**Hand-over after the visit: foldable camera quadcopter**

The customer sells hobby electronics under its own brand, only online. It wants a small ready-to-fly camera drone for beginners from 14 up, who fly in the living room or the garden and carry it in a bag. Its present model comes back too often with broken blades or parcel damage.

What they need:
- 50,000 a year.
- 15 minutes of flight on one charge.
- Take-off mass under 200 g, as it flies near people.
- Folded, blades included, it fits their carry case: 150 x 165 x 70 mm.
- Ready to fly, with the rotors turning, no more than 330 mm in length or width.
- 1080p video, live on a phone and on a microSD card (11 x 15 x 1 mm) that the owner pushes in from outside. The pilot steers the view from level to straight down.
- It holds height and place by itself indoors, where there is no satellite signal.
- The pilot can tell from its lights which way it points.
- A hard landing puts 5 N upward on the end of one arm. Nothing may break.
- The owner changes a broken blade with a small screwdriver, and the battery without tools.
- The battery charges within 4 hours from a 5 V, 0.5 A USB port. The customer's lead ends in a Micro-USB B plug.
- Use and charging in dry surroundings at 5 to 35 °C.
- The battery goes by post, so it must pass UN 38.3.
- In its retail box the drone survives drops from 0.8 m.

We have the usual means of a consumer-electronics maker: stamping, die casting, plastics and rubber moulding, machining, printing, circuit board assembly, welding and gluing, with suppliers for motors, cells, optics, springs, textiles and packaging.

**Design reasoning**

**What the brief comes down to**

I budget 146 g, or 1.43 N, so each rotor carries 0.36 N in hover. For control I want nearly twice that, 0.7 N. A rotor lifts its arm with 0.7 N; a landing pushes it up with 5 N, which sizes the arms. Carry case and flight time pull against each other: long blades save power but have to be stowed.

**Design decisions**

1. **Rotors of 123 mm on one cell.** Ideal hover power falls as rotor diameter grows. I plan on 22 W in flight. A 3.7 V, 1.6 Ah cell holds 5.9 Wh, so it lasts 5.9 / 22 = 0.27 h, or 16 minutes. Rotors of 90 mm would shorten the drone but need about 22 x 123 / 90 = 30 W, which gives 12 minutes. The shafts stand 149 mm apart lengthwise and 173 mm across, so the turning rotors cover 272 x 296 mm.

2. **Brushless outrunners, driving directly.** Small brushed motors with gears are cheaper to control, but brushes and gears wear. At 0.7 N a 123 mm disc needs 3.5 W ideally, and about 6.3 W at 55% efficiency. At 10,300 rpm (1,080 rad/s) that is 0.0058 N m, against 0.006 rated and 0.008 peak. Full throttle therefore leaves almost no reserve.

3. **Arms that fold at two heights.** Fixed arms leave the drone 193 mm wide over the motor pods alone, too wide for the case. Four arms at one height would run into each other when folded: they reach 84 mm along the side, and the hinges there stand only 62 mm apart. So the front arms' tops lie at 46 mm and the rear arms' at 21 mm. The folded rear rotor tops out at 34.6 mm, and the front hinge lug's plate begins at 36.8 mm. The rear arms fold first.

4. **A hinge without wobble in flight.** Each arm has a 7 mm high ring on a 6 mm post. Plain play of 0.15 mm would let the rotor nod by about 0.15 / 7 x 74 = 1.6 mm. A wave washer therefore presses the ring on its collar with 17 N. At a radius of 4 mm that holds 68 N mm, and full thrust asks for 0.7 x (74 + 4) = 55 N mm about the collar's edge. The top cover grips the post's upper end, so the post is held at both ends. A sprung leaf moulded in the body clicks into a notch for each position. The open notch lies 2° beyond the stop, so the leaf keeps pressing the arm against it.

5. **Arms as channels, open below.** They are 10 x 10 mm with 1.1 mm walls, and the leads lie inside. The weakest section of the beam is the 7 mm deep step near the root. With 5 N at the front leg it carries 5 x 61 = 305 N mm; on a section modulus of about 24 mm³ that is 13 MPa, against some 40 MPa for ABS. Diagonal ribs stiffen the channel against twist.

6. **Blades that give way.** Each blade turns on its own post, 5 mm from the shaft. Spinning throws it straight; a knock swings it aside, and it folds back for the case. Each is held by one M2 screw with a nylon patch; a plain one would need fresh thread lock at each change, or might work loose. Spare blades come with new screws. Rear tips pass the shell by about 3 mm, and front tips pass over the wings with about 3 mm.

7. **Camera on one tilting axis.** The brief asks only for level to straight down, so a second axis would add mass for nothing. A servo in line with the camera would need 15 + 15.3 mm of width and push the lens off centre. I put it behind, with two 26-tooth gears. Even with 4 g at the lens, 12 mm out, the camera needs 0.47 N mm; the servo is rated at 5 N mm.

8. **Battery as a drawer from the tail.** A built-in cell can't be changed by the owner. The pack, 30.8 mm wide and 15 mm high, slides over a keel and latches about 1.1 mm deep. Finger and thumb pinch its end, which frees the latch and gives the grip to pull by. The protection board and the charger are in the pack, so it charges outside the drone. The USB socket, a Micro-USB B for the customer's lead, is covered while the pack is fitted. The charger is a switching one, since a linear one would be slower and give off more heat beside the cell. One thermistor on the cell governs charging. A second reports through the connector's third contact to the flight controller, which lands the drone at 60 °C, the usual limit for such cells; without it nothing would cut the motors if the cell got hot in flight. Whether it lands in time is to be tested.

9. **Boards and senses.** The main board lies flat above the battery, with inertial sensor and barometer. The flow camera looks down through the belly, beside the video board and its card slot. Headlights mark the nose, and a blue strip lies on top. Neither shows from behind and below, so a red lamp stands on the deck's end, in a notch of the top cover. Its dome passes the tail by 1.5 mm.

10. **Leads.** Three 0.7 mm leads per motor run under the arm's ribs, round the hinge sleeve and up through the root, with a loop for the fold. Silicone beads take their pull off the solder.

**Making**

- Body, top cover, belly, nose cap, arms, arm covers, camera housing, battery case and lid: injection-moulded ABS. At 50,000 a year the tools pay, and one moulding can hold posts, leaves and guides. Shell walls are mostly 1.2 mm, and walls are drafted for release. The body needs a slide for the battery tunnel, and the belly one for the card slot.
- Light strip: moulded polycarbonate. Blades: moulded PA6, in two hands. Tilt gears: moulded acetal.
- Pads and tape: die-cut foam. Main, protection and charging boards: FR-4.
- Bought: motors, servo, camera module, video board, flow sensor, cell, thermistors, connector, switch, LEDs, antenna, wave washers and 48 screws.

**Assembly and service**

1. Screw each motor into its arm, lay the leads and close the channel.
2. Close the camera housing round its module and press on its gear.
3. Load the belly from above: flow sensor, video board, camera, servo, servo gear.
4. Screw the battery plug and then the belly to the body; add the nose cap, tail lamp and main board.
5. Drop the rear arms and then the front arms on their posts. Add washers, solder the leads and set the beads.
6. Glue the light strip and the barometer's foam into the cover, fit it and drive its eight screws from below.
7. Fit the blades, weld the filled battery pack shut and slide it in.

The owner can change blades and battery. A broken arm means opening the cover and soldering, so that is workshop repair.

**Check against the brief**

| Target | Verdict |
|---|---|
| 15 minutes | Missed on paper: 16 at 146 g, but at 166 g the power grows by (166 / 146)^1.5 to about 27 W, which leaves 13. The cell must grow to 2.0 Ah: at 174 g and 28.6 W that gives 7.4 / 28.6 = 0.26 h, or 15.5 minutes, in a larger pack and tunnel. That empties the cell, and shells 4 g heavier bring it down to 15.0. Even at 174 g a landing reserve above 3% misses the target, so mass or power must come down too: the charging time leaves hardly any room for a still larger cell. Then to be tested with a reserve for landing |
| Under 200 g | Met on estimate: budget 146 g, though a sum over the pieces points to about 166 g, or 174 g with the 2.0 Ah cell; to be weighed |
| Folded 150 x 165 x 70 mm | Met: 131 x 147 x 60, with the blades laid back; a cell a quarter longer adds 13.5 mm to the 131 at most, which still fits |
| Flying, 330 mm | Met: 272 x 296 |
| 1080p, card, view level to down | Card and view met: a 12 x 1.3 mm slot for the 11 x 1 mm card, and 90° of tilt; picture, recording and phone link to be tested |
| Holds height and place | To be tested |
| Heading lights | Met on paper: the headlights show from ahead and the red lamp from behind. The strip is to show from above, but the LEDs under it aren't in the model yet. The lamp ends at 50.8 mm and the tail at 49.3, so 1.5 mm of its dome shows from straight below too; its brightness outdoors is to be tested |
| 5 N landing | Arm 13 MPa; hinge estimated to yield near 16 N; to be tested |
| Blade and battery change | Met: the battery with no tool, and each blade by one screw, whose nylon patch needs no thread lock; spare blades come with new screws |
| Charge in 4 h | The switching charger gives 0.9 x 2.5 / 3.9 = 0.58 A at the mean charging voltage: 1.6 / 0.58 = 2.8 h plus the taper, about 3.1 h. The 2.0 Ah cell takes 3.5 h plus the taper, which leaves little, where a linear charger's 0.5 A would take 4 h plus the taper; to be tested |
| 5 to 35 °C | To be tested: the cell may charge from 3 to 44 °C, but the charger lies in the same closed case. A linear one would give off 0.5 x (5 - 3.7) = 0.65 W; the switching one gives off about 0.25 W, which may still use up the 9 °C left on a 35 °C day |
| UN 38.3, 0.8 m box drop | To be tested; the retail box has yet to be designed |
| 50,000 a year | Moulded and bought parts suit it, but it isn't shown: cycle times, cavities and assembly time have to be worked out; tooling not costed |

Weak spots, all but the last still open:
- The washer's force depends on its gap. At 68 N/mm, 0.1 mm more gap leaves 10 N, and the arm can then rock within its play at full thrust. It needs 55 / 4 = 14 N, which allows only 0.05 mm, so a taller, softer washer must replace this one.
- One front-arm resonance is estimated at 116 Hz, close below the 123 to 134 Hz of hover at 146 to 174 g. The arm's stiffness must change to move it clear.
- At 174 g each rotor carries 0.43 N in hover, so full throttle gives 1.6 times that, not nearly twice. Less mass or a stronger motor is needed; control is to be tested.
- The centre of mass lies an estimated 5 mm ahead of the rotors' middle, so the front pair works harder; the balance has to be worked out anew with the larger pack.
- Nothing measures motor current. The controller is to notice a stalled rotor by its back-EMF and switch it off; to be tested.
- The tail lamp's leads run 6.5 mm below the antenna, along its 15 mm level stretch, and may cost radio range; to be tested.
- On the ground the drone leans back 4°, on front legs and rear pods.

The model below still has the 1.6 Ah cell. Pack, tunnel, latch and tail have to be worked out anew for the 2.0 Ah one, and that holds up its release, as do the open weak spots above.

design.py (build123d, millimetres) builds the pieces and their assembly, and ends with product, the parts list, where each made piece names the folder of its shop programs. Its other words: bodies: what moves as one, the first standing still; joins: how the copies of a body hold; joints: a tree, each at 0 in the pose drawn; after: joints that move first; holds_by: the pair that keeps a setting, or hand, or load; flexible: thin and springy; stops: copies that meet at the end of a range; couples: gears, screws, belts and cables; followers: pushed along until they touch; cables: drawn only; order: each copy with the way it comes from, and how far; show: about six seconds of the product at work; comes_out: pulls right out; in_place: wound, tied or threaded where it sits; limbs: a latch, tab or flap that bends as part of its piece; yearly: how many are made in a year; spec: the ratings, loads, sizes and flows of such a product; drives: what moves each axis; tools: tool points with their payload; balances: it walks, flies, swims or balances. Part 1 of 3:

FILE: design.py
"""Palm-sized folding camera quadcopter. The nose points to -x, the left side is -y."""
import functools
import math

from build123d import *


# ---- Mouldings
WALL, THIN, DRAFT, SEAM = 1.2, 1.1, 0.6, 0.2
FAR = 120  # reach of cutters

# ---- Thread-forming screw 1.7 x 6 and its seats
SCREW_D, SCREW_L, PILOT_D, PILOT_DEPTH, CLEAR_D = 1.7, 6, 1.35, 5.6, 2.0
BOSS_D, WELL_D, TOWER_D, REGISTER, LEAD_IN = 3.9, 3.7, 5.8, 0.8, 0.3

# ---- Arms: x along the arm from its hinge, z = 0 at its top
HINGE_X, HINGE_Y, FRONT_Z, REAR_Z = 31, 26.5, 46, 21
ARM_ANGLE, FOLD = 59.5, {"front": 122.7, "rear": 125}  # folded, a front arm's leg meets the shoulder, and a rear arm's pod the belly
ARM_L, ARM_OFFSET, ARM_W, ARM_H, ARM_DRAFT = 73.5, 7, 10, 10, 1
ARM_BEVEL, ARM_BEVEL_X, ARM_STEP = (1.8, 1.2), 13, (14.5, 17)
RING_D, RING_H, ROOT_WALL, HEEL_X, FLANK_X = 13.4, 7, 1.4, 6, 11.5
POD_D, POD_DRAFT = 20, 1.7
ARM_SCREWS, CUP_H = (23, 59), 2.7
BRACES, BRACE_T, BRACE_Z, LEAD_WAY = 4, 0.9, -8.6, (2.4, -6.3)  # diagonal ribs in the channel, and where the leads pass under them
POD_SEAT, POD_HOLE_D, POD_SLOT, POD_KEY = -2.2, 5.4, (-7.6, 1.6, 4.6), (1.2, 0.9)
SPIGOT_T, SPIGOT_GAP, COLLAR_TOP, LEG_RIBS = 1.2, 40, -5.2, (0, 65, 130, 230, 295)
LEG_TOP, LEG_TIP, LEG_R, LEG_X, LEG_CORE = (6.5, 8.5), (4, 4.8), 1.7, 2, 28
COVER_PLAY = 0.15

# ---- Hinge: a ring under a wave washer, on a post that is screwed into a socket of the top cover; a sprung leaf clicks into its notches
POST_D, POST_PLAY, POST_TOP, POST_SEAT, COLLAR_H, SLEEVE_D, LUG_T = 6, 0.15, 1.7, -1.9, 0.2, 8, 2
WASHER_BORE, WASHER_T, WASHER_FREE, WASHER_GAP = 6.2, 0.35, 0.75, 0.5  # 17 N as fitted: it holds the ring on its collar at full thrust
LEAF_L, LEAF_T, LEAF_TOP, LEAF_GAP, LEAF_SLOT, LEAF_END = 11, 1.15, -0.5, 0.15, 1.1, 1.5
LEAF_TAPER_X, LEAF_ROOT_T = 2.5, 1.75
NOSE_R, NOTCH, NOTCH_FLANK, NOTCH_PAST = 1.1, 0.7, 40, 2  # the open arm's notch lies so many degrees beyond its stop, so that the nose rides on one flank
STOW_NOTCH = 0.95  # the folded arm's notch is deeper: the leaf rests nearly unbent, and takes no set in storage
PRELOAD, STOP_T = 0.4, (1.3, 3.6)  # play and draft leave 0.3 of the preload
ROOT_RIBS = [((0, 0), (7.3, -0.9), THIN), ((0, 0), (13, 3.6), THIN), ((10.2, 3.3), (20.5, 3.4), 1.8)]  # from, to, thickness
WIRE_WAY = (4.65, 1, 165, 60)  # radius, width, start and sweep of the slot for the motor leads

# ---- Top cover
CROWN = [(-82, 49.6), (-72, 51.7), (-60, 52.6), (-40, 52.8), (-15, 52.5), (5, 51.7), (20, 50.5), (32, 49.2), (40, 47.8), (45, 45.2), (47.7, 40.5), (49.3, 33), (50.2, 26)]
CROWN_SIDE = (22, 0.8, 2.5)  # so far out, the crown lies so much lower and ends so much sooner
BEVEL_ROWS = [(-84, 14, 49.3, 30), (-64, 14.5, 52.2, 30), (-40, 14.6, 52.4, 30), (-15, 14.3, 52.2, 27), (10, 13.3, 51.1, 23), (28, 12.3, 49.5, 18), (41, 11, 47.3, 19), (54, 9, 42.5, 24)]  # x, y, z, slope
SKIRT_Y, SKIRT_Z, SKIRT_LEAN = 19.2, 34.3, 3
TAIL_CORNER, TAIL_LEAN = [(33, SKIRT_Y), (48.5, 13.5)], 10
WING_CROWN = [(-83, 49), (-72, 51.3), (-60, 52.2), (-46, 52.4), (-34, 52.1), (-22, 50.9), (-10, 48.8)]
WING_SIDE = (36, 2.1, 0)
WING_PLAN = [(-13.4, 17), (-25, 32.5), (-46, 32, "arc"), (-64, 28.5), (-77.2, 13), (-78.5, 0, "arc")]
NOSE_X, NOSE_TOP, WING_END = -64, 49, -15.2
SHOULDER_PLAN = [(48.4, 8), (47.6, 17.5), (39, 32.5), (24, 32.5), (13.4, 17.2)]
SHOULDER_Z, SHOULDER_SLOPE, SHOULDER_BLEND = 31.3, 13, 2
TAIL_R, BACK_R, WING_R, SHOULDER_R, SHOULDER_CORNER = 8, 2, 1.2, 0.8, 1.6
GROOVES, GROOVE = (28.4, 30.1, 31.8), (0.75, 0.5)
FRONT_RIM, REAR_RIM = FRONT_Z + 0.3, REAR_Z + 0.3
RIM = [(-FAR, NOSE_TOP), (NOSE_X - 0.2, NOSE_TOP), (NOSE_X, FRONT_RIM), (WING_END, FRONT_RIM), (WING_END + 0.7, SKIRT_Z), (10.4, SKIRT_Z), (13.1, REAR_RIM), (FAR, REAR_RIM)]
BUTTON_X, BUTTON_D, BUTTON_NECK, BUTTON_ROOT, BUTTON_SLOT = -15, 7.4, 4, -7.5, 0.7
BUTTON_T, STEM_X, STEM_D, STEM_GAP = 1, -16, 2.4, 0.3
STRIP_X, STRIP_Z, STRIP_TILT, STRIP, STRIP_DEPTH, STRIP_FLANGE = 8.5, 51.4, 4, (23, 4.2), 1.6, 1.2
FRONT_TOWER, REAR_TOWER, TOWER_CORES = (-55, 21.5, 43.5), (20.8, 21.8, REAR_Z), (6.7, 11)

# ---- Nose cap
CHIN = [(-77.8, 48), (-75, 42.3), (-70.6, 37.6)]
CHEEK = [(NOSE_X, 19, 35.6), (NOSE_X, 28.5, 41), (-42, 32, 36.8)]  # three points of the bevel under each wing
NOSE_WALL, NOSE_FOOT, NOSE_Y_END = 1.7, 35.6, 27.4
EYE, EYE_DEPTH, EYE_AT, EYE_RING_D = [(20.6, 48), (24.4, 47.6), (26, 42.4), (22.2, 40), (17.4, 43)], 0.7, (22, 44.1), 5.1
GRILLE_TIP, GRILLE_ROWS, GRILLE_PITCH, GRILLE_CELL = (15.6, 44.8), 3, 1.6, 1.2
NOSE_SCREW, NOSE_PEG_Y, NOSE_SEAT, NOSE_CORE = (9, 41.5), 14, NOSE_X - 0.07, 7.4
LED_D, LED_X = 3, -65.6

# ---- Body
BODY_PLAN, BODY_TOP = [(-60, 17.7), (-70, 12)], 35.5
BODY_STEP = [(13, 10), (11.4, 36)]  # where the sides' draft turns round, under the skirt
TAIL_Y, TAIL_X = 17.4, 46
TAIL_LAMP, LAMP_POST = (TAIL_X - 0.4, 0, 35.2), (5, 37)  # where the red lamp's flange stands, and width and top of the post behind it
ROOF_Z, DECK_Z, DECK_X, WELL_Y = 34.2, 31.3, -26.5, 16.2
TUNNEL_X, TUNNEL_Y, TUNNEL_DRAFT, DECK_T, FLOOR_T = -3, 15.6, 0.55, 1.7, 1.6
KEEL_Y, KEEL_IN, KEEL_Z, KEEL_END, CATCH = 7.5, 5.5, 15.9, 40.9, (35.1, 39.1, 3.8)
PILLAR_X, CORNER_X = -18.8, 17.8
REAR_FOOT, REAR_FOOT_Y = [(31, 12), (35.5, 9.2), (37.5, 9.2), (39.5, 12)], (27.6, 29.2)
# Ribs under the lugs: x, thickness, and depth along y; the front ones clear the folded rear blades
LUG_RIBS = [(-26.75, 3.7, [(16.6, 0), (16.7, 6), (21.5, 2.1), (26, 2.1), (32, 0)]), (-42.9, 1.6, [(16.6, 0), (16.7, 1.8), (25, 1.8), (29.5, 0)]),
            (27.2, 2.4, [(6.5, 0), (12.5, 3.2), (22.7, 3.2), (32, 0)]), (42.9, 1.6, [(6.5, 0), (12.5, 2.2), (20, 2.2), (23.5, 0)])]
BULKHEAD_X, BULKHEAD_Z, DECK_VENTS, DECK_VENT = -27.4, 27.2, (-5, 28), (26, 18, 3)
WIRE_NOTCH, LEAD_HOLE, POWER_HOLE = (26, 36, 13.5), (-49, -42, -14.5, -7.5), (-31.5, -27.6, 5)

# ---- Belly
BELLY_Y, BELLY_END, BELLY_Z, BELLY_BEVEL, BELLY_RISE = 17.8, 3.8, 7.5, 1.6, (-35, 2.5)
BELLY_RIM = [(-FAR, ROOF_Z - SEAM), (-49, ROOF_Z - SEAM), (-47.6, 21.2), (-39.2, 21.2), (-37.7, 17.8), (BELLY_END, 17.8)]
FACE_LEAN, CORNER_LEAN = 7, 2
CARD_X, CARD_Z, CARD_SLOT, CARD_RECESS, CARD_RELIEF = -23, 11.7, (12, 1.3), (16, 2.3, 0.35), 0.2  # for a microSD card, 11 x 15 x 1
JAW_LINE, JAW_STEP = [(-66, 10.5), (-47.6, 22.4)], 0.25  # the slanted step on each side
BELLY_FOOT, BELLY_FOOT_Y = [(-34, 8), (-24.5, 5.1), (-22.5, 5.1), (-19, 8)], (13.4, 15)
BELLY_SCREWS = [(-38.2, 14.2, 13.3), (-38.2, -14.2, 13.3), (0, 0, 10.3)]
VENTS, VENT = (-10, -7.5, -5, 5, 7.5, 10), (15, 1.2)

# ---- Camera and tilt drive
TILT_X, TILT_Z, TILT = -57, 23, 90
CAMERA, CAMERA_FRONT, CAMERA_R, CAMERA_WALL = (18, 15, 14), 12, 3, 1.2
LENS_D, BEZEL, SENSOR, SENSOR_X = 6.5, (9.5, 1), (4, 8.5), -8
TRUNNION_D, SHAFT_D, SHAFT_FLAT, BAY_Y, BAY_END, BAY_TOP = 4, 3, 0.9, 7.85, -48, 27
MODULE, TEETH, GEAR_W, GEAR_Y, BACKLASH = 0.6, 26, 1.8, 9.5, 0.05
SPLINE_TEETH, SPLINE_D, SPLINE_ROOT_D, SPLINE_END, HORN_D, HORN_Y = 15, 3.9, 3.45, 10.2, 6, 8.4  # the 15-tooth output of a 2 g servo, and the gear's hub on it
GATE_AT, GATE_WELL = (2.8, -2.8), (3, 0.85)
TRUNNION_PLAY, CAP_W, KEEPER_GAP, FIT = 0.1, 7.2, 0.3, 0.15  # play in the bearings under their caps, beside the camera's gear, and round small parts in their pockets
CAP_Z = TILT_Z + (TRUNNION_D + TRUNNION_PLAY) / 2
SERVO_X, SERVO = TILT_X + MODULE * TEETH, (8.2, 15.3, 16.2)

# ---- Boards
BOARD, BOARD_X, BOARD_Z, BOARD_R, BOARD_HOLE = (66, 30, 1), -5, 38, 2, 2
BOARD_SCREWS = [(x, y) for x in (-22, 12) for y in (-12, 12)]
MOTOR_PAD, MOTOR_PAD_PITCH, POWER_PADS = (26.7, 13), 3.6, (-29.5, 2.4)  # the middle motor pad lies so far from the board's middle
SOCKETS, SOCKET_X = {"video": -7.3, "servo": 0.2, "lamps": 6.7}, -37.4
ANTENNA_PAD, STRIP_LAMPS = (26, 0), (2, 4.5)
BOARD_GUIDE_Y = 11
BAROMETER, BAROMETER_PAD, PAD_SQUEEZE, BEAD, MOTOR_LEAD_D = (-6, 12), (6, 5, 4), 0.6, (10.6, 3.2, 2.2), 0.7
SWITCH, SWITCH_TRAVEL = (6, 3.6, 5), 0.25  # tact switch: side, case and overall height
VIDEO, VIDEO_X, VIDEO_Y, VIDEO_Z, TAPE = (22, 31, 0.8), -23, -0.65, BELLY_Z + WALL + 1, (16, 7, 1)
CARD_DEPTH, LEDGE_Y, VIDEO_SOCKET, FLEX_SOCKET = 13.2, 13.5, (-9, -9, 4.25), (-9, 5, 3)  # a latched card stands 0.4 proud of the belly; x, y and height of the sockets that open upward
FLOW, FLOW_X, FLOW_LENS = (7, 7, 4.5), -7.2, 4.4

# ---- Battery
PACK_X, PACK_Y, PACK_Z, PACK_TOP, PACK_WALL = -25, 15.4, 16.1, 31.1, 1
PACK_END = [(47.2, 12), (48.6, 32.8)]
LATCH_ROOT, LATCH_END, LATCH_Y, LATCH_T, LATCH_SLOT, BARB, BARB_Y = 24, 47.2, 7, 1.3, 1, 1.7, 3  # the barb catches 1.1 deep, and about 4 N free it
LATCH_ROOT_T, LATCH_PLAY, LATCH_LIFT, THUMB = 1.6, 0.3, 1.75, (4.5, 5.6)
SCOOP_X, SCOOP_Y, SCOOP_Z, RIDGE, RIDGE_PITCH = 41, 9, 21.4, (1.4, 0.6), 2  # the finger's recess over the thumb pad, and the ridges on both
SKID_X, SKID_Y = 20, 10
CELL, CELL_X, CELL_Z, PAD = (54, 28, 10), 12.7, 19, (40, 20, 1.5)
CELL_TAB, TAB_Y, LAND, LAND_Z, THERMISTOR, THERMISTOR_AT = (5, 0.15), 7.5, (5.5, 2.6), 24.25, (3.2, 1.6, 0.8), (-10, 5)
FOAM_R = 1.5
GUARD, GUARD_X, GUARD_R, GUIDE_Y = (27.6, 9, 1), -20.2, 1, 12.8
CHARGER, CHARGER_X, CHARGER_Z, CHARGER_PEG = (28.4, 9, 0.8), -19.25, 26.2, (-20.75, -9)
USB_NOTCH, LAMP_SLIT = 8.4, 1.6  # for a Micro-USB B socket, 8 x 3 over its flange
LINK_Y, LINKS, THERMISTOR_PITCH = -11.4, [(-17.5, 24.2), (-15.9, 22.7)], 1.6  # the charger's plus and minus wire: x of its hole there, and z of its land on the protection board
PLUG, PLUG_X, PLUG_Z, PLUG_SCREW_Y, BLADE, BLADE_PITCH, BLADE_LEAD = (5, 10, 5), -28, 23.5, 8, (4, 0.6, 3), 4.8, 0.7

# ---- Motor, a 1503 outrunner: z = 0 at the pod's rim
BELL_D, BELL_Z, BELL_TOP, BELL_WALL, BELL_VENT = 19, 0.3, 7.2, 0.6, (4.4, 5.9, 58)
PIVOT, PIVOT_D, PIVOT_H = 5, 3, 4.3
STATOR_D, STACK, SLOTS, POLES, AIR_GAP = 15, (1.7, 4.7), 9, 12, 0.25
BASE_D, BASE_T, TUBE_D, BASE_CIRCLE, MOTOR_SHAFT, BEARING = 13, 2, 5, 9.5, 1.5, (4, 2)

# ---- Blade: x from its pivot, z = 0 on the bell; rows of x, leading edge, trailing edge, height, pitch, thickness
HUB_D, HUB_NECK, HUB_H, HUB_WELL, BLADE_PLAY = 7, (6.2, 1.7), 6.5, 4.8, 0.15
BLADE_ROWS = [(2, 2.3, -2.3, 3.3, 14, 2.8), (5, 3.5, -2.7, 3.2, 20, 2.5), (9, 5.7, -4.2, 3, 23, 1.8), (15, 6.6, -6.5, 2.5, 21, 1.25), (23, 5.6, -7.7, 2, 17.5, 1.05),
              (32, 4.4, -7.5, 1.8, 14.5, 0.95), (41, 3.6, -6.2, 1.6, 12, 0.9), (49, 3.1, -4.5, 1.6, 10, 0.8), (56.5, 2.5, -2.4, 1.6, 9, 0.75)]
BLADE_EDGE, CAMBER, BLADE_SWING, SPLAY = 0.55, 0.04, (-125, 125), {"front": 9, "rear": 28}

# ---- Corners: side in x and y, arm's top, rotor's angle, and each blade's swing from straight
CORNERS = {"front left": (-1, -1, FRONT_Z, 120, (10, 2)), "front right": (-1, 1, FRONT_Z, 38, (6, 11)),
           "rear left": (1, -1, REAR_Z, 79, (-13, -19)), "rear right": (1, 1, REAR_Z, 144, (-5, -9))}

LUG_TOP = -RING_H - COLLAR_H
FRONT_FLOOR, REAR_FLOOR = FRONT_Z + LUG_TOP, REAR_Z + LUG_TOP
KEEL_BOTTOM, DECK_TOP = REAR_FLOOR - LUG_T, DECK_Z + DECK_T


def tan(degrees):
    return math.tan(math.radians(degrees))


def polar(r, degrees):
    return r * math.cos(math.radians(degrees)), r * math.sin(math.radians(degrees))


def whole(half):
    """A counter-clockwise outline from its +y half, which runs from the tail to the nose."""
    return half + [(x, -y, *rest) for x, y, *rest in reversed(half) if y]


def oblong(x0, x1, y0, y1):
    return [(x0, y0), (x1, y0), (x1, y1), (x0, y1)]


def inset(points, d):
    """A counter-clockwise outline with every side moved in by d."""
    moved = []
    for a, b, c in zip(points[-1:] + points, points, points[1:] + points[:1]):
        m, n = (Vector(p[1] - q[1], q[0] - p[0]).normalized() for p, q in ((a, b), (b, c)))
        step = (m + n) * (d / (1 + m.dot(n)))
        moved.append((b[0] + step.X, b[1] + step.Y, *b[2:]))
    return moved


def outline(points):
    """A sketch of straight sides; a point marked "arc" is the middle of an arc between its neighbours."""
    with BuildSketch() as sketch:
        with BuildLine():
            for a, b, c in zip(points[-1:] + points, points, points[1:] + points[:1]):
                if len(b) > 2:
                    ThreePointArc(a, b[:2], c)
                elif len(c) == 2:
                    Line(b, c)
        make_face()
    return sketch.sketch


def prism(shape, z0, z1, slope=DRAFT, plane=Plane.XY):
    """An outline or sketch that holds at z0 and narrows by its draft toward z1."""
    root = plane.offset(z0)
    with BuildPart() as part:
        with BuildSketch(root):
            add(outline(shape) if isinstance(shape, list) else shape)
        extrude(amount=z1 - z0)
        if slope:
            sides = [f for f in part.faces() if abs(f.normal_at().dot(root.z_dir)) < 0.5]
            draft(sides, root, slope if z1 > z0 else -slope)
    return part.part


def across(points, y0=-FAR, y1=FAR, slope=0):
    """An outline in x and z, drawn from y0 to y1."""
    return prism(points, -y0, -y1, slope, Plane.XZ)


def along(points, x0, x1, slope=0):
    """An outline in y and z, drawn from x0 to x1."""
    return prism(points, x0, x1, slope, Plane.YZ)


def under(line, z=-FAR):
    """All that lies between a line in x and z and the height z."""
    return across(line + [(line[-1][0], z), (line[0][0], z)])


def pin(x, y, d, z0, z1, slope=DRAFT, plane=Plane.XY):
    """A round boss or hole that is d across at z0 and narrows toward z1."""
    with BuildPart() as part:
        with BuildSketch(plane.offset(z0)), Locations((x, y)):
            Circle(d / 2)
        extrude(amount=z1 - z0)
        if slope:
            draft(part.faces().filter_by(GeomType.CYLINDER), plane.offset(z0), slope if z1 > z0 else -slope)
    return part.part


def bar(p, q, width):
    """The outline of a rib from p to q."""
    side = Vector(p[1] - q[1], q[0] - p[0]).normalized() * (width / 2)
    return [(a[0] + s * side.X, a[1] + s * side.Y) for a, s in ((p, -1), (q, -1), (q, 1), (p, 1))]


def slot(length, width, x=0, y=0):
    with BuildSketch() as sketch, Locations((x, y)):
        SlotOverall(length, width)
    return sketch.sketch


def rounded(length, width, r, x=0, y=0):
    with BuildSketch() as sketch, Locations((x, y)):
        RectangleRounded(length, width, r)
    return sketch.sketch


def facet(p, q, z, lean, d=0):
    """The plane through the level edge p to q of a counter-clockwise outline, leaning in by lean and moved in by d."""
    out = Vector(q[1] - p[1], p[0] - q[0]).normalized() * math.cos(math.radians(lean)) + Vector(0, 0, math.sin(math.radians(lean)))
    return Plane((*p[:2], z), z_dir=out).offset(-d)


def trim(*planes):
    """Cuts away what lies outside each plane, on the left and the right."""
    for plane in planes:
        o, n = plane.origin, plane.z_dir
        for s in (1, -1) if abs(n.Y) > 1e-6 else (1,):
            split(bisect_by=Plane((o.X, s * o.Y, o.Z), z_dir=(n.X, s * n.Y, n.Z)), keep=Keep.BOTTOM)


def pair(shape):
    """A feature on the right side and its twin on the left."""
    return [shape, shape.mirror(Plane.XZ)]


def cut(*shapes):
    for shape in shapes:
        add(shape, mode=Mode.SUBTRACT)


def pilot(x, y, z, way, plane=Plane.XY, depth=PILOT_DEPTH):
    """The hole for a thread-forming screw with its lead-in, from z up (1) or down (-1)."""
    mouth = z - way * 0.01
    return pin(x, y, PILOT_D, mouth, z + way * depth, DRAFT, plane).fuse(pin(x, y, PILOT_D + 2 * LEAD_IN, mouth, z + way * (LEAD_IN + 0.1), 45, plane))


def register(x, y, d, seat, top):
    """A counterbore with its lead-in, which takes the end of a boss."""
    return [pin(x, y, d, seat, top + 0.1, -DRAFT), pin(x, y, d - 0.1, top - LEAD_IN, top + 0.1, -45)]


def guide(x, y, angle, z0, z1, depth=WALL, width=2):
    """A post with a lead-in that a board's edge slides down; it stands behind x, y, the way that angle points."""
    with BuildPart() as post:
        add(prism(oblong(0, depth, -width / 2, width / 2), z1, z0, -DRAFT))
        chamfer(post.edges().group_by(Axis.Z)[-1].sort_by(Axis.X)[0], 2 * LEAD_IN)
    return post.part.moved(Location((x, y, 0), (0, 0, angle)))


def screw_well(x, y, z0, seat):
    """The well for a screw's head, from z0 up to its seat, and the hole through the seat."""
    return [pin(x, y, WELL_D, seat, z0, -DRAFT), pin(x, y, CLEAR_D, seat - 0.1, seat + 2 * WALL, 0)]


# ---------------------------------------------------------------- the skin


def vault(crown, side, d):
    """What lies under a crown line that droops to both sides, moved in by d."""
    y, droop, sooner = side
    line = [(x, z) for x, z in inset([*crown[::-1], (crown[0][0] - 10, crown[0][1] - 3), (crown[-1][0] + 1, 10)], d)[: len(crown)]]
    with BuildPart() as part:
        for k in (-1, 0, 1):
            points = [(x - abs(k) * sooner * max(x, 0) / crown[-1][0], z - abs(k) * droop) for x, z in line]
            with BuildSketch(Plane.XZ.offset(k * y)):
                with BuildLine():
                    Spline(points)
                    Polyline(points[-1], (points[-1][0], 15), (points[0][0], 15), points[0])
                make_face()
        loft()
    return part.part


def bevels(d):
    """What lies under the two long bevels beside the top panel."""
    with BuildPart() as part:
        for x, y, z, slope in BEVEL_ROWS:
            z -= d / math.cos(math.radians(slope))
            with BuildSketch(Plane.YZ.offset(x)):
                add(outline([(25, 10), (25, z - (25 - y) * tan(slope)), (2, z + (y - 2) * tan(slope)), (-2, z + (y - 2) * tan(slope)), (-25, z - (25 - y) * tan(slope)), (-25, 10)]))
        loft()
    return part.part


def wing_plan(d=0):
    return inset(whole(WING_PLAN), d)


def shoulder_plan(d=0):
    with BuildSketch() as plan:
        add(outline(inset(whole(SHOULDER_PLAN), d)))
        fillet([v for v in plan.vertices() if abs(v.Y) > HINGE_Y], SHOULDER_CORNER - d)
    return plan.sketch


@functools.cache
def cover_skin(d=0):
    """The top cover as a solid: back, wings and rear shoulders, moved in by d."""
    flanks = [facet(TAIL_CORNER[0], (0, SKIRT_Y), SKIRT_Z, SKIRT_LEAN, d), facet(*TAIL_CORNER[::-1], SKIRT_Z, TAIL_LEAN, d)]
    head = prism(wing_plan(d), FRONT_RIM - 1, 60, 1)
    with BuildPart() as back:
        add(vault(CROWN, CROWN_SIDE, d))
        add(bevels(d), mode=Mode.INTERSECT)
        trim(*flanks)
        if not d:
            fillet(back.edges().filter_by(GeomType.LINE).filter_by_position(Axis.X, 0, FAR), TAIL_R)
            fillet([e for e in back.edges() if e.center().Z > DECK_Z and e.center().X > NOSE_X and abs(e.center().Y) > BEVEL_ROWS[2][1] + 0.5 and abs((e % 0.5).Z) < 0.5], BACK_R)
        cut(along(oblong(-FAR, FAR, 0, FAR), -FAR, NOSE_X + 4).cut(head), along(oblong(-FAR, FAR, 0, DECK_Z), SHOULDER_PLAN[2][0], FAR))
    with BuildPart() as wings:
        add(vault(WING_CROWN, WING_SIDE, d))
        add(head, mode=Mode.INTERSECT)
        if not d:
            fillet(wings.edges().filter_by_position(Axis.Z, FRONT_RIM - 0.9, FAR), WING_R)
    edge = SHOULDER_PLAN[2:4]
    with BuildPart() as shoulders:
        add(prism(shoulder_plan(d), REAR_RIM - 2, 42, 1))
        trim(facet(*edge, SHOULDER_Z, 90 - SHOULDER_SLOPE, d))
        if not d:
            fillet([e for e in shoulders.edges() if e.bounding_box().min.Z > REAR_RIM and abs(e.center().Y) > SKIRT_Y], SHOULDER_R)
    with BuildPart() as part:
        add([back.part, wings.part, shoulders.part])
        if not d:
            level = part.edges().filter_by_position(Axis.Z, SKIRT_Z - 0.2, SKIRT_Z + 1).filter_by_position(Axis.X, CORNER_X, TAIL_X - 1)
            fillet([e for e in level if TAIL_CORNER[1][1] < abs(e.center().Y) < SKIRT_Y + 0.1], SHOULDER_BLEND)
    return part.part


def cheek(d=0):
    a, b, c = map(Vector, CHEEK)
    return Plane(a, z_dir=(c - a).cross(b - a) * -1).offset(-d)


def head_skin(d=0, top=NOSE_TOP):
    """The head under the wings as a solid, moved in by d."""
    with BuildPart() as part:
        add(prism(wing_plan(d), top, NOSE_FOOT - 1))
        trim(cheek(d))
    return part.part


def strip_place():
    return Location((STRIP_X, 0, STRIP_Z), (0, STRIP_TILT, 0))


def strip_window():
    return prism(slot(*STRIP), -STRIP_DEPTH, 1, -STRIP_TILT - 1).moved(strip_place())


def tail_mouth():
    """The battery's way through the cover's tail."""
    return along([(-TAIL_Y - 1.9, 0), (TAIL_Y + 1.9, 0), (TAIL_Y + 0.1, DECK_TOP + SEAM), (-TAIL_Y - 0.1, DECK_TOP + SEAM)], SHOULDER_PLAN[2][0] - 2, FAR)


def hinge_socket():
    """The rear right socket: a ring that takes the post's top and presses the wave washer, a rib to the wall, and the screw's boss."""
    top = 2 * RING_H
    with BuildPart() as socket:
        add([pin(0, 0, SLEEVE_D, WASHER_GAP, top, -DRAFT), prism(oblong(-2, 2, 0, RING_D / 2), WASHER_GAP + 0.2, top, -DRAFT)])
        cut(pin(0, 0, POST_D, WASHER_GAP, top, DRAFT), pin(0, 0, POST_D + 0.5, WASHER_GAP, WASHER_GAP + LEAD_IN, 45))
        add(pin(0, 0, WELL_D - POST_PLAY, POST_SEAT, top, -DRAFT))
    return socket.part


def make_top_cover():
    roof = cover_skin(WALL / 2)
    with BuildPart() as cover:
        add(cover_skin())
        cut(cover_skin(WALL), under(RIM), tail_mouth())
        # a notch in the tail's edge comes down over the tail lamp
        r, z = LED_D / 2 + 0.2, TAIL_LAMP[2]
        cut(along([(-r - 0.1, DECK_Z), (r + 0.1, DECK_Z), (r, z), (0, z + r, "arc"), (-r, z)], TAIL_LAMP[0], FAR))
        for x in GROOVES:
            y = SHOULDER_PLAN[2][1]
            cut(*pair(prism(oblong(x - GROOVE[0] / 2, x + GROOVE[0] / 2, y - GROOVE[1], y + 1), REAR_RIM - 1, SKIRT_Z, -DRAFT)))
        # screw bosses
        for x, y, z in (FRONT_TOWER, REAR_TOWER):
            add(pair(pin(x, y, BOSS_D - 0.2, z, 56, -DRAFT) & roof.fuse(pin(x, y, 2 * BOSS_D, z - 1, z + 4, 0))))
        x, y, z = REAR_TOWER
        add(pair(prism(bar((x, y), (x - 2.2, y + 1.6), 1.6), z + 1, 40, -DRAFT) & roof))
        for (x, y, z), depth in zip((FRONT_TOWER, REAR_TOWER), TOWER_CORES):
            cut(*pair(pilot(x, y, z, 1, depth=depth)))
        for sx, sy, z, *_ in CORNERS.values():
            add(hinge_place(sx, sy, z)(hinge_socket()) & roof.fuse(pin(sx * HINGE_X, sy * HINGE_Y, POST_D, z + POST_SEAT - 1, z + 2, 0)))
            cut(pilot(sx * HINGE_X, sy * HINGE_Y, z + POST_SEAT, 1, depth=PILOT_DEPTH if sx < 0 else TOWER_CORES[1]))
        # a tube carries the foam that lies on the barometer
        foot = BOARD_Z + BOARD[2] + BAROMETER_PAD[2] - PAD_SQUEEZE
        add(pin(*BAROMETER, BAROMETER_PAD[1], foot, 56, -DRAFT).cut(pin(*BAROMETER, BAROMETER_PAD[1] - 1.9, foot, 56, DRAFT)) & roof)
        # power button: a tab cut free on three sides; its neck is thinned, and its stem reaches down to the switch
        cut(prism(oblong(BUTTON_X + BUTTON_D / 4, BUTTON_ROOT, -BUTTON_D / 2, BUTTON_D / 2), NOSE_TOP, 56, 0) & cover_skin(BUTTON_T))
        add(pin(STEM_X, 0, STEM_D, BOARD_Z + BOARD[2] + SWITCH[2] + STEM_GAP, 56, -1) & roof)
        with BuildSketch(Plane.XY.offset(NOSE_TOP)):
            for grow, mode in ((BUTTON_SLOT, Mode.ADD), (0, Mode.SUBTRACT)):
                with Locations((BUTTON_X, 0)):
                    Circle(BUTTON_D / 2 + grow, mode=mode)
                    Rectangle(BUTTON_ROOT - BUTTON_X + 1 - grow / BUTTON_SLOT, BUTTON_NECK + 2 * grow, align=(Align.MIN, Align.CENTER), mode=mode)
        extrude(amount=6, mode=Mode.SUBTRACT)
        # its sunk ring and bar, by which the finger finds it
        with BuildSketch(Plane.XY.offset(CROWN[4][1] - 0.25)), Locations((BUTTON_X, 0)):
            Circle(BUTTON_D / 2 - 1)
            Circle(BUTTON_D / 2 - 1.7, mode=Mode.SUBTRACT)
            Rectangle(BUTTON_D, 2.2, align=(Align.MAX, Align.CENTER), mode=Mode.SUBTRACT)
            Rectangle(BUTTON_D / 2 - 0.8, 0.7, align=(Align.MAX, Align.CENTER))
        extrude(amount=1, mode=Mode.SUBTRACT)
        # seat and window of the light strip
        add(prism(slot(STRIP[0] + 2 * STRIP_FLANGE, STRIP[1] + 2 * STRIP_FLANGE), -STRIP_DEPTH, -WALL / 2, 0).moved(strip_place()))
        cut(strip_window())
    return cover.part


def make_light_strip():
    with BuildPart() as strip:
        add(prism(slot(STRIP[0] - 2 * FIT, STRIP[1] - 2 * FIT), -STRIP_DEPTH, -0.1, 1))
        add(prism(slot(STRIP[0] + 2 * STRIP_FLANGE, STRIP[1] + 2 * STRIP_FLANGE), -STRIP_DEPTH, -STRIP_DEPTH - THIN, 1))
        cut(prism(slot(STRIP[0] - 2 * WALL, STRIP[1] - 2 * WALL), -STRIP_DEPTH - THIN, -WALL - 0.1, 2))
    return strip.part


def nose_skin(d=0, top=NOSE_TOP - SEAM, back=NOSE_X - SEAM):
    """The nose cap as a solid, moved in by d."""
    chins = [Plane((a[0], 0, a[1]), z_dir=(b[1] - a[1], 0, a[0] - b[0])).offset(-d) for a, b in zip(CHIN, CHIN[1:])]
    with BuildPart() as part:
        add(head_skin(d, NOSE_TOP + 4))
        trim(*chins, Plane((NOSE_X, 0, NOSE_FOOT), z_dir=(-tan(2), 0, -1)).offset(-d), Plane((NOSE_X, 0, top), z_dir=(-tan(DRAFT), 0, 1)), Plane.YZ.offset(back))
    return part.part


def make_nose():
    solid, core = nose_skin(), nose_skin(NOSE_WALL / 2)
    rear = NOSE_X - SEAM
    with BuildPart() as nose:
        add(solid)
        cut(nose_skin(NOSE_WALL, NOSE_TOP + 2, NOSE_X + 2))
        # its two rear corners are blunted
        trim(Plane((rear, NOSE_Y_END, 0), z_dir=(-tan(10), 1, 0)))
        # screw bosses, two pegs that set it on the body, and lamp holders
        peg = pin(NOSE_PEG_Y, NOSE_SCREW[1], CLEAR_D - FIT, NOSE_X + WALL, CHIN[0][0], -DRAFT, Plane.YZ) & nose_skin(NOSE_WALL / 2, back=NOSE_X + 2)
        add(pair(peg.chamfer(LEAD_IN, None, peg.edges().group_by(Axis.X)[-1])))
        add(pair(pin(*NOSE_SCREW, BOSS_D - 0.2, NOSE_SEAT, CHIN[0][0], -DRAFT, Plane.YZ) & nose_skin(NOSE_WALL / 2, back=NOSE_X + 1)))
        add(pair(pin(*EYE_AT, LED_D + 2.2, LED_X - 1, CHIN[0][0], -DRAFT, Plane.YZ) & core))
        # the two pentagon eyes with a ring round each lamp, and the honeycomb beside them
        skin = solid.cut(nose_skin(EYE_DEPTH, NOSE_TOP + 2, NOSE_X + 2))
        cut(*pair(along(EYE[::-1], -FAR, rear - 1, 0).cut(pin(*EYE_AT, EYE_RING_D, -FAR, rear, 0, Plane.YZ)) & skin))
        cells = [(GRILLE_TIP[0] + (k - row / 2) * GRILLE_PITCH, GRILLE_TIP[1] + polar(row * GRILLE_PITCH, 60)[1]) for row in range(GRILLE_ROWS) for k in range(row + 1)]
        with BuildSketch(mode=Mode.PRIVATE) as comb, Locations(cells):
            RegularPolygon(GRILLE_CELL / 2, 6, major_radius=False, rotation=30)
        cut(*pair(along(comb.sketch, -FAR, rear, 0) & skin))
        cut(*pair(pin(*EYE_AT, LED_D + 0.2, LED_X - 1, -FAR, 0, Plane.YZ)), *pair(pin(*EYE_AT, LED_D + 1.1, LED_X - 1, NOSE_X, 0, Plane.YZ)))
        cut(*pair(pilot(*NOSE_SCREW, NOSE_SEAT, -1, Plane.YZ, NOSE_CORE)))
    return nose.part


# ---------------------------------------------------------------- arms


def tangent(point, way):
    """Where a straight side from point meets the hinge ring."""
    turn = math.atan2(point[1], point[0]) + way * math.acos(RING_D / 2 / math.hypot(*point))
    return polar(RING_D / 2, math.degrees(turn))


def turned(point, degrees):
    """A point of the arm, seen from the rear right hinge, with the arm at that angle."""
    return polar(math.hypot(*point), math.degrees(math.atan2(point[1], point[0])) + degrees)


INNER, OUTER = ARM_OFFSET - ARM_W / 2, ARM_OFFSET + ARM_W / 2
HEEL, FLANK = (HEEL_X, OUTER), (FLANK_X, INNER)
OPEN_AT, STOW_AT = (90 + ARM_ANGLE + fold for fold in (-NOTCH_PAST, sum(FOLD.values()) / 2))


def notch(angle, depth):
    """A vee with a round floor, in the ring at that angle."""
    floor, (x, y) = RING_D / 2 - depth, polar(NOSE_R, 180 - NOTCH_FLANK)
    foot, rim = (floor + NOSE_R + x, y), (floor + NOSE_R + x + 1, y + 1 / tan(NOTCH_FLANK))
    return prism([(rim[0], -rim[1]), rim, foot, (floor, 0, "arc"), (foot[0], -foot[1])], -RING_H - 0.1, 0.1, -ARM_DRAFT).rotate(Axis.Z, angle)


def root_plan(d=0):
    """The arm's root: ring, heel and flank, moved in by d."""
    with BuildSketch() as plan:
        add(outline([tangent(HEEL, 1), (*polar(RING_D / 2, 220), "arc"), tangent(FLANK, -1), FLANK, (ARM_BEVEL_X, INNER), (ARM_BEVEL_X, OUTER), HEEL]))
        if d:
            offset(amount=-d, kind=Kind.INTERSECTION)
    return plan.sketch


def beam(d=0):
    """The arm's beam with its two bevels, moved in by d."""
    half = lambda z: ARM_W / 2 - d - (z + RING_H) * tan(ARM_DRAFT)
    low, high = -ARM_H - d, -ARM_BEVEL[1] - d / 2
    side = [(half(low), low), (half(high), high), (ARM_W / 2 - ARM_BEVEL[0] - d / 4, -d)]
    return along([(ARM_OFFSET + y, z) for y, z in side + [(-y, z) for y, z in side[::-1]]], ARM_BEVEL_X - 0.5 - d, ARM_L - POD_D / 4)


def pod(d=0, z0=-ARM_H, z1=0):
    return pin(ARM_L, ARM_OFFSET, POD_D - 2 * d - 2 * (z0 + ARM_H) * tan(POD_DRAFT), z0, z1, POD_DRAFT)


def arm_step():
    """What is taken off under the root, so that it lies on its lug."""
    return across([(-FAR, -RING_H), (ARM_STEP[0], -RING_H), (ARM_STEP[1], -ARM_H), (ARM_STEP[1], -FAR), (-FAR, -FAR)])


def arm_room(d):
    """The channel for the motor leads, and the room under the motor's seat."""
    with BuildPart() as room:
        add(beam(d))
        cut(pin(ARM_L, ARM_OFFSET, POD_D - 0.3, POD_SEAT - d, 1, 0))
        add([prism(root_plan(ROOT_WALL), -RING_H, -d, ARM_DRAFT), pod(d, -ARM_H - 1, POD_SEAT - d)])
    return room.part


def braces():
    """Diagonal ribs between the two bosses keep the open channel from twisting at the rotors' speed."""
    first, last, reach = ARM_SCREWS[0] + BOSS_D, ARM_SCREWS[1] - BOSS_D, ARM_W / 2 - THIN / 2
    nodes = [(first + (last - first) * k / BRACES, ARM_OFFSET - reach * (-1) ** k) for k in range(BRACES + 1)]
    with BuildPart() as ribs:
        add([prism(bar(a, b, BRACE_T), BRACE_Z, -THIN / 2, -DRAFT) for a, b in zip(nodes, nodes[1:])])
        add(beam(THIN / 2), mode=Mode.INTERSECT)
        cut(prism(oblong(0, ARM_L, ARM_OFFSET + LEAD_WAY[0], OUTER + 1), LEAD_WAY[1], -ARM_H, -3))
    return ribs.part


def base_holes():
    return [polar(BASE_CIRCLE / 2, a) for a in (60, 180, 300)]


@functools.cache
def make_arm_b():
    """The arm of the two counter-clockwise rotors."""
    with BuildPart() as arm:
        add([prism(root_plan(), -RING_H, 0, ARM_DRAFT), beam(), pod()])
        cut(arm_room(THIN), arm_step(), pin(ARM_L, ARM_OFFSET, POD_D - 2 * THIN - 0.7, 0, POD_SEAT, 1))
        # sleeve on the hinge post, its ribs, the two notches, and the slot for the leads
        add(pin(0, 0, SLEEVE_D, -RING_H, -THIN / 2, -DRAFT))
        for rib in [*ROOT_RIBS, ((0, 0), polar(RING_D / 2 - 1, STOW_AT), 2)]:
            add(prism(bar(*rib), -RING_H, 0.1 - THIN, -DRAFT))
        cut(pin(0, 0, POST_D + POST_PLAY, -RING_H, 0, DRAFT))
        chamfer([e for e in arm.edges().filter_by(GeomType.CIRCLE) if abs(e.radius - (POST_D + POST_PLAY) / 2) < 0.01], 0.3)
        cut(notch(OPEN_AT, NOTCH), notch(STOW_AT, STOW_NOTCH))
        radius, width, start, sweep = WIRE_WAY
        with BuildSketch():
            SlotArc(CenterArc((0, 0), radius, start, sweep), width)
        extrude(amount=-2 * THIN, mode=Mode.SUBTRACT)
        # the motor's seat: three lugs centre its base, and the longest enters its notch
        for angle in (0, 120, 240):
            r = BASE_D / 2 + 0.1 - (0 if angle else POD_KEY[1])
            add(guide(*polar(r, angle), angle, POD_SEAT - 0.1, POD_SEAT + 1.5, POD_D / 2 - THIN - r, POD_KEY[0]).moved(Pos(ARM_L, ARM_OFFSET)))
        with BuildSketch(Plane.XY.offset(POD_SEAT)), Locations((ARM_L, ARM_OFFSET)):
            Circle(POD_HOLE_D / 2)
            with Locations(*base_holes()):
                Circle(1.9 / 2)
            with Locations((POD_SLOT[0], 0)):
                SlotOverall(POD_SLOT[2], POD_SLOT[1], rotation=90)
        extrude(amount=-THIN, mode=Mode.SUBTRACT)
        add(braces())
        # bosses for the cover
        for x in ARM_SCREWS:
            add(pin(x, ARM_OFFSET, BOSS_D - 0.3, CUP_H - ARM_H, -THIN / 2, -DRAFT))
            cut(pilot(x, ARM_OFFSET, CUP_H - ARM_H, 1, depth=ARM_H - CUP_H - THIN))
    return arm.part


def make_arm_a():
    """The arm of the two clockwise rotors."""
    with BuildPart() as arm:
        add(mirror(make_arm_b(), Plane.XZ, mode=Mode.PRIVATE))
    return arm.part


def arm_cover(leg):
    """The plate that closes an arm's channel; x from the hinge, y = 0 in its middle."""
    with BuildPart() as cover:
        with BuildSketch(Plane.XY.offset(-ARM_H)):
            with Locations((ARM_STEP[1], 0)):
                Rectangle(ARM_L - ARM_STEP[1], ARM_W - 2 * (THIN + COVER_PLAY), align=(Align.MIN, Align.CENTER))
            with Locations((ARM_L, 0)):
                Circle(POD_D / 2 - THIN - COVER_PLAY)
        extrude(amount=THIN)
        for x in ARM_SCREWS:
            add(pin(x, 0, TOWER_D - 0.2, -ARM_H, CUP_H - ARM_H, 1))
            cut(*screw_well(x, 0, -ARM_H, CUP_H - ARM_H - THIN))
        # a spigot, open toward the leads, sets it in the pod and bears on the motor's seat
        floor, top, bore = THIN - ARM_H, POD_SEAT - THIN - 0.1, POD_D - 2 * (THIN + COVER_PLAY)
        gap = [(ARM_L, 0)] + [(ARM_L - x, y) for x, y in (polar(POD_D, SPIGOT_GAP), polar(POD_D, -SPIGOT_GAP))]
        add(pin(ARM_L, 0, bore, floor, top, POD_DRAFT).cut(pin(ARM_L, 0, bore - 2 * SPIGOT_T, floor, top, -DRAFT), prism(gap, floor, top, -DRAFT)))
        if leg:
            # the leg's wall runs on above the plate, and ribs tie it to the spigot
            add(prism(rounded(LEG_TOP[0] + 0.5, LEG_TOP[1] + 0.7, LEG_R + 0.3, ARM_L + LEG_X), floor, COLLAR_TOP))
            for angle in LEG_RIBS:
                x, y = polar(POD_D, angle)
                add(prism(bar((ARM_L + LEG_X, 0), (ARM_L + LEG_X + x, y), 1), floor, COLLAR_TOP) & pin(ARM_L, 0, bore - SPIGOT_T, floor, top, 0))
            for d, depth, up, mode in ((0, FRONT_Z - ARM_H, 0, Mode.ADD), (THIN, LEG_CORE, COLLAR_TOP + ARM_H, Mode.SUBTRACT)):
                for down in (-up, depth):
                    size = [a + (b - a) * down / (FRONT_Z - ARM_H) - 2 * d for a, b in zip(LEG_TOP, LEG_TIP)]
                    with BuildSketch(Plane.XY.offset(-ARM_H - down)), Locations((ARM_L + LEG_X, 0)):
                        RectangleRounded(*size, LEG_R - d)
                loft(ruled=True, mode=mode)
            fillet(cover.edges().group_by(Axis.Z)[0], 0.6)
    return cover.part


def make_front_arm_cover():
    return arm_cover(True)


def make_rear_arm_cover():
    return arm_cover(False)


def make_wave_washer():
    """Drawn free, with its two feet on z = 0; the cover's socket presses its two crests down."""
    bow, half = WASHER_FREE - WASHER_T, SLEEVE_D / 2
    radius = (half**2 + bow**2) / (2 * bow)
    with BuildPart() as washer:
        with BuildSketch(Plane.XZ), Locations((0, bow - radius)):
            Circle(radius + WASHER_T)
            Circle(radius, mode=Mode.SUBTRACT)
        extrude(amount=SLEEVE_D, both=True)
        add(ring(SLEEVE_D, WASHER_BORE, -1, 2), mode=Mode.INTERSECT)
    return washer.part


# ---------------------------------------------------------------- body


def hinge_place(sx, sy, z):
    return lambda shape: functools.reduce(lambda s, p: s.mirror(p), [Plane.YZ] * (sx < 0) + [Plane.XZ] * (sy < 0), shape.moved(Location((HINGE_X, HINGE_Y, z))))


LEAF_FACE = -RING_D / 2 - LEAF_GAP
NOSE_SEATED = RING_D / 2 - NOTCH + NOSE_R
NOSE_Y = PRELOAD - NOSE_SEATED * (1 + tan(NOTCH_PAST) * tan(NOTCH_FLANK))  # the leaf is drawn unbent, so its nose stands into the notch's flank


def on_lug(point, angle):
    """Where a point of the rear right arm lies, seen from its hinge, with the arm at that angle."""
    return Vector(*turned((point[0], -point[1]), angle))


def hinge_window():
    with BuildSketch() as window:
        add(outline(oblong(-LEAF_END - LEAF_SLOT, LEAF_L, LEAF_FACE - LEAF_T - LEAF_SLOT, NOSE_Y + NOSE_R + LEAF_SLOT)))
        fillet(window.vertices().group_by(Axis.X)[0], 1.5)
    return window.sketch


@functools.cache
def hinge_seat():
    """The window that the rear right lug loses for its hinge, and the post, leaf and stop that it gains."""
    bottom, back = LUG_TOP - LUG_T, LEAF_FACE - LEAF_T
    window = prism(hinge_window(), bottom, LUG_TOP + 1, 0)
    with BuildSketch() as leaf:
        add(outline([(-LEAF_END, back), (LEAF_L + 0.5, back), (LEAF_L + 0.5, back + LEAF_ROOT_T), (LEAF_TAPER_X, LEAF_FACE), (-LEAF_END, LEAF_FACE)]))
        with Locations((0, NOSE_Y)):
            Circle(NOSE_R)
        add(outline(oblong(-LEAF_END, LEAF_L, back - 1, back)), mode=Mode.SUBTRACT)
    with BuildPart() as seat:
        add(prism(leaf.sketch, bottom, LEAF_TOP))
        # the ring comes down on a ramp at the nose's top
        cut(along([(NOSE_Y + NOSE_R - PRELOAD - 0.2, LEAF_TOP), (NOSE_Y + NOSE_R, LEAF_TOP - 1.2), (NOSE_Y + NOSE_R, LEAF_TOP)], -LEAF_END, LEAF_END))
        # the open arm's heel meets this stop
        a, b = (on_lug(p, ARM_ANGLE) for p in (tangent(HEEL, 1), HEEL))
        heel = [(x, a.Y + (b.Y - a.Y) * (x - a.X) / (b.X - a.X) - 0.02) for x in (LEAF_L + STOP_T[0], LEAF_L)]
        add(prism([(LEAF_L, back - 2), (LEAF_L + STOP_T[1], back - 2), (LEAF_L + STOP_T[1], back + 1.5), *heel], LUG_TOP - 0.5, LEAF_TOP))
        add([pin(0, 0, POST_D, LUG_TOP - 0.5, POST_TOP), pin(0, 0, SLEEVE_D, LUG_TOP - 0.5, -RING_H - 0.02, 0)])
        chamfer(seat.edges().group_by(Axis.Z)[-1], LEAD_IN)
        cut(*register(0, 0, WELL_D, POST_SEAT, POST_TOP))
    return window, seat.part


def arm_pocket():
    """The opening in the right wing through which the front arm swings."""
    edge = [on_lug((x, OUTER + 0.4), ARM_ANGLE) for x in (HEEL_X + 2, 4 * HEEL_X)]
    (x0, y0), (x1, y1) = [(-HINGE_X - p.X, HINGE_Y + p.Y) for p in edge]
    return prism([(x0, y0), (PILLAR_X - 2, HINGE_Y - 3), (PILLAR_X + 4, HINGE_Y + 2), (PILLAR_X + 4, y1), (x1, y1)], FRONT_FLOOR, NOSE_TOP, -3)


def tunnel(end=FAR):
    """The battery's tunnel, which a slide forms from the tail."""
    floor = KEEL_BOTTOM + FLOOR_T
    return along([(-TUNNEL_Y, floor), (-KEEL_Y, floor), (1 - KEEL_Y, KEEL_Z), (KEEL_Y - 1, KEEL_Z), (KEEL_Y, floor), (TUNNEL_Y, floor), (TUNNEL_Y, DECK_Z), (-TUNNEL_Y, DECK_Z)], TUNNEL_X, end, -TUNNEL_DRAFT)

def well(d=0):
    """The room above the deck, grown by d."""
    step = DECK_X + WALL - d
    front = [(NOSE_X + WALL + 0.06 - d - (z - FRONT_FLOOR) * tan(DRAFT), z) for z in (FAR / 2, ROOF_Z + WALL - d)]
    floor = [*front, (step, ROOF_Z + WALL - d), (step + 0.1, DECK_TOP - d), (20, DECK_TOP - d), (20, FAR / 2)]
    plan = inset(whole([(FAR, BODY_PLAN[0][1]), *BODY_PLAN]), BODY_PLAN[0][1] - WELL_Y - d)
    return across(floor) & prism(plan, DECK_Z, FAR / 2, -DRAFT)


def belly_seam():
    return [(x, z + SEAM) for x, z in BELLY_RIM[:-1]] + [(BELLY_END - 0.1, BELLY_RIM[-1][1] + SEAM), (BELLY_END, KEEL_BOTTOM), (FAR, KEEL_BOTTOM)]


def wing_end():
    """The body's top, from the wings' rim down behind them; it passes under the cover's skirt."""
    return [(WING_END - SEAM, FRONT_RIM - SEAM), (WING_END - SEAM + 0.63, BODY_TOP)]


def head_room(d):
    return head_skin(d, NOSE_TOP + 1) & prism(oblong(NOSE_X + d + 0.06, FAR, -FAR, FAR), FRONT_FLOOR - WALL + d, NOSE_TOP + 2, -DRAFT)


def wire_notches():
    """Where the rear motors' leads pass the deck's edges."""
    return pair(prism(oblong(*WIRE_NOTCH, HINGE_Y - 4), DECK_Z - 3, BOARD_Z, -3))


def deck_vents():
    return [prism(rounded(*DECK_VENT, x), DECK_Z, BOARD_Z, -3) for x in DECK_VENTS]


def make_body():
    (x0, z0), (x1, z1) = BODY_STEP
    with BuildPart() as body:
        # front of the hull, under the wings and the cover's skirt
        add(prism(whole([(20, BODY_PLAN[0][1]), *BODY_PLAN]), FRONT_FLOOR, KEEL_BOTTOM - 1))
        add(head_skin() & along(oblong(-FAR, FAR, FRONT_FLOOR - LUG_T, FAR), -FAR, FAR))
        add(across([(-FAR, 0), (x0, 0), (x0, z0), (x1, BODY_TOP), *wing_end()[::-1], (NOSE_X, FRONT_RIM - SEAM), (NOSE_X - 0.12, ROOF_Z + WALL), (-FAR, ROOF_Z + WALL)]), mode=Mode.INTERSECT)
        cut(under(belly_seam()), head_room(WALL), *pair(arm_pocket()))
        # rear of the hull, with its two lugs and their corner posts
        with BuildPart(mode=Mode.PRIVATE) as tail:
            add(prism(oblong(x1 - 1, TAIL_X, -TAIL_Y, TAIL_Y), KEEL_BOTTOM, DECK_TOP))
            cut(across([(-FAR, 0), (x0, 0), (x0, z0), (x1, BODY_TOP), (-FAR, BODY_TOP)]))
        add(tail.part)
        with BuildPart(mode=Mode.PRIVATE) as lugs:
            add(prism(shoulder_plan(), KEEL_BOTTOM, REAR_FLOOR, 0))
            chamfer(lugs.edges().group_by(Axis.Z)[0], 0.8)
            trim(Plane.YZ.offset(TAIL_X - 0.3))
        add(lugs.part)
        a, b = Vector(*SHOULDER_PLAN[4]), Vector(*SHOULDER_PLAN[3])
        corner = [tuple(a + (b - a) * k + Vector(WALL, -WALL) * 0.5)[:2] for k in (0, (CORNER_X - a.X) / (b.X - a.X))]
        add(pair(prism(bar(*corner, WALL), REAR_FLOOR - 0.5, REAR_Z)))
        add(pair(across(REAR_FOOT, *REAR_FOOT_Y)))
        # room for the belly's parts and the battery's nose, and the well for the main board
        room = [(TILT_X, 0), (TUNNEL_X + 0.4, 0), (TUNNEL_X, DECK_Z), (DECK_X, DECK_Z), (DECK_X - 0.1, ROOF_Z), (TILT_X, ROOF_Z)]
        cut(across(room) & prism(oblong(-FAR, FAR, -TUNNEL_Y - 0.2, TUNNEL_Y + 0.2), ROOF_Z + 1, 0, -DRAFT), well())
        cut(prism(oblong(TUNNEL_X - 1, BELLY_END, -TUNNEL_Y - 0.7, TUNNEL_Y + 0.7), KEEL_BOTTOM + FLOOR_T + 0.5, 0, 0))
        # the floor reaches into the belly; its raised keel guides the battery and catches its latch
        add(along([(-KEEL_Y - 0.6, KEEL_BOTTOM), (KEEL_Y + 0.6, KEEL_BOTTOM), (KEEL_Y + 0.9, KEEL_Z + 1), (-KEEL_Y - 0.9, KEEL_Z + 1)], TUNNEL_X, BELLY_END + 1).cut(across(room)))
        cut(tunnel())
        for xa, xb in ((TUNNEL_X + WALL + 0.2, BELLY_END + 0.4), (BELLY_END + 0.4 + WALL, CATCH[1] + 0.2)):
            cut(prism(oblong(xa, xb, -KEEL_IN, KEEL_IN), KEEL_BOTTOM - 1, KEEL_Z - WALL - 0.3))
        cut(prism(oblong(*CATCH[:2], -CATCH[2], CATCH[2]), KEEL_BOTTOM, KEEL_Z + 1, 0), prism(oblong(KEEL_END, FAR, -KEEL_IN, KEEL_IN), KEEL_BOTTOM, KEEL_Z + 1, 0))
        # ribs under the lugs carry each post's moment to the hull, and a bulkhead leads it across
        for x, thick, profile in LUG_RIBS:
            z = FRONT_FLOOR - LUG_T if x < 0 else KEEL_BOTTOM
            side = along([(y, z - depth) for y, depth in profile], -FAR, FAR)
            add(pair(prism(oblong(x - thick / 2, x + thick / 2, 0, profile[-1][0] - 1), z, z - 7) & side))
            if abs(x) < HINGE_X:
                add(pair(pin(math.copysign(HINGE_X, x), HINGE_Y, SLEEVE_D, z, z - 7) & side))
        add(prism(oblong(BULKHEAD_X, BULKHEAD_X + WALL, -WELL_Y - 0.3, WELL_Y + 0.3), ROOF_Z + 0.3, BULKHEAD_Z))
        # hinges
        window, seat = hinge_seat()
        for sx, sy, z, *_ in CORNERS.values():
            place = hinge_place(sx, sy, z)
            cut(place(window))
            add(place(seat.cut(along(oblong(-FAR, TUNNEL_Y + 0.8 - HINGE_Y, -FAR, FAR), -FAR, FAR))))
            cut(*map(place, screw_well(0, 0, LUG_TOP - LUG_T - 4, POST_SEAT - WALL)))
        # towers for the cover's screws, posts and guides for the board, bosses for belly and plug, and notches for the nose's screws and pegs
        for (x, y, z), foot in ((FRONT_TOWER, FRONT_FLOOR), (REAR_TOWER, REAR_FLOOR)):
            add(pair(pin(x, y, TOWER_D, foot - 0.3, z)))
            for hole in screw_well(x, y, foot - LUG_T - 3, z - WALL):
                cut(*pair(hole))
        for x, y in BOARD_SCREWS:
            add(pin(x, y, BOSS_D, DECK_TOP - 0.3, BOARD_Z))
            cut(pilot(x, y, BOARD_Z, -1))
        top, play = BOARD_Z + BOARD[2] + 0.5, FIT + 0.02
        for way in SIDES:
            add(pair(guide(BOARD_X + way * (BOARD[0] / 2 + play), BOARD_GUIDE_Y, 90 - 90 * way, DECK_TOP - 0.3 if way > 0 else ROOF_Z + 0.3, top)))
        add(pair(guide(BOARD_X, BOARD[1] / 2 + play, 90, DECK_TOP - 0.3, top)))
        for x, y, z in BELLY_SCREWS:
            add(pin(x, y, BOSS_D - 0.2, z, ROOF_Z + 0.3 if y else KEEL_Z - WALL, -DRAFT))
            cut(pilot(x, y, z, 1, depth=PILOT_DEPTH + 1))
        add(pair(pin(PLUG_X - 1, PLUG_SCREW_Y, BOSS_D - 0.2, PLUG_Z + WALL, ROOF_Z + 0.3, -DRAFT)))
        cut(*pair(pilot(PLUG_X - 1, PLUG_SCREW_Y, PLUG_Z + WALL, 1)))
        y, z = NOSE_SCREW
        with BuildSketch(Plane.YZ.offset(NOSE_X - 1)) as notches, Locations([(s * side, z) for s in SIDES for side in (y, NOSE_PEG_Y)]):
            Circle(CLEAR_D / 2)
            Trapezoid(CLEAR_D, 6, 93, align=(Align.CENTER, Align.MIN))
        extrude(amount=3, mode=Mode.SUBTRACT)
        y, z = EYE_AT
        cut(*pair(along([(y - 2, z - 1.5), (y + 2, z - 1.5), (y + 2.3, z + 4), (y - 2.3, z + 4)], NOSE_X - 1, NOSE_X + 2)))
        # two caps seat on the belly's bearings and close them, two fingers stand over the servo, and one keeps the camera's gear on
        add(pair(prism(oblong(TILT_X - CAP_W / 2, TILT_X + CAP_W / 2, BAY_Y + FIT, BAY_Y + FIT + WALL), CAP_Z, ROOF_Z + 0.3, -DRAFT)))
        add(pair(prism(oblong(SERVO_X - 2.5, SERVO_X + 2.5, 4.4, 4.4 + WALL), TILT_Z + SERVO[0] / 2 + SEAM, ROOF_Z + 0.3, -DRAFT)))
        y = GEAR_Y + GEAR_W + KEEPER_GAP
        add(prism(oblong(TILT_X - 1.7, TILT_X + 1.7, y, y + THIN), TILT_Z, ROOF_Z + 0.3, -DRAFT))
        # ways for the leads, and for the main board's warm air
        cut(*deck_vents())
        cut(prism(oblong(*LEAD_HOLE), ROOF_Z - 0.1, BOARD_Z, 0), prism(oblong(*POWER_HOLE[:2], -POWER_HOLE[2], POWER_HOLE[2]), ROOF_Z - 0.1, BOARD_Z, 0))
        cut(*wire_notches())
        # a slotted post on the deck's end takes the tail lamp's leads, and its flange stands against it
        (x, _, z), (wide, top) = TAIL_LAMP, LAMP_POST
        add(prism(oblong(x - WALL, x, -wide / 2, wide / 2), DECK_TOP - 0.3, top).cut(prism(oblong(x - 2 * WALL, x + WALL, -0.35, 0.35), z - LED_D / 2, top + 1, -DRAFT)))
    return body.part
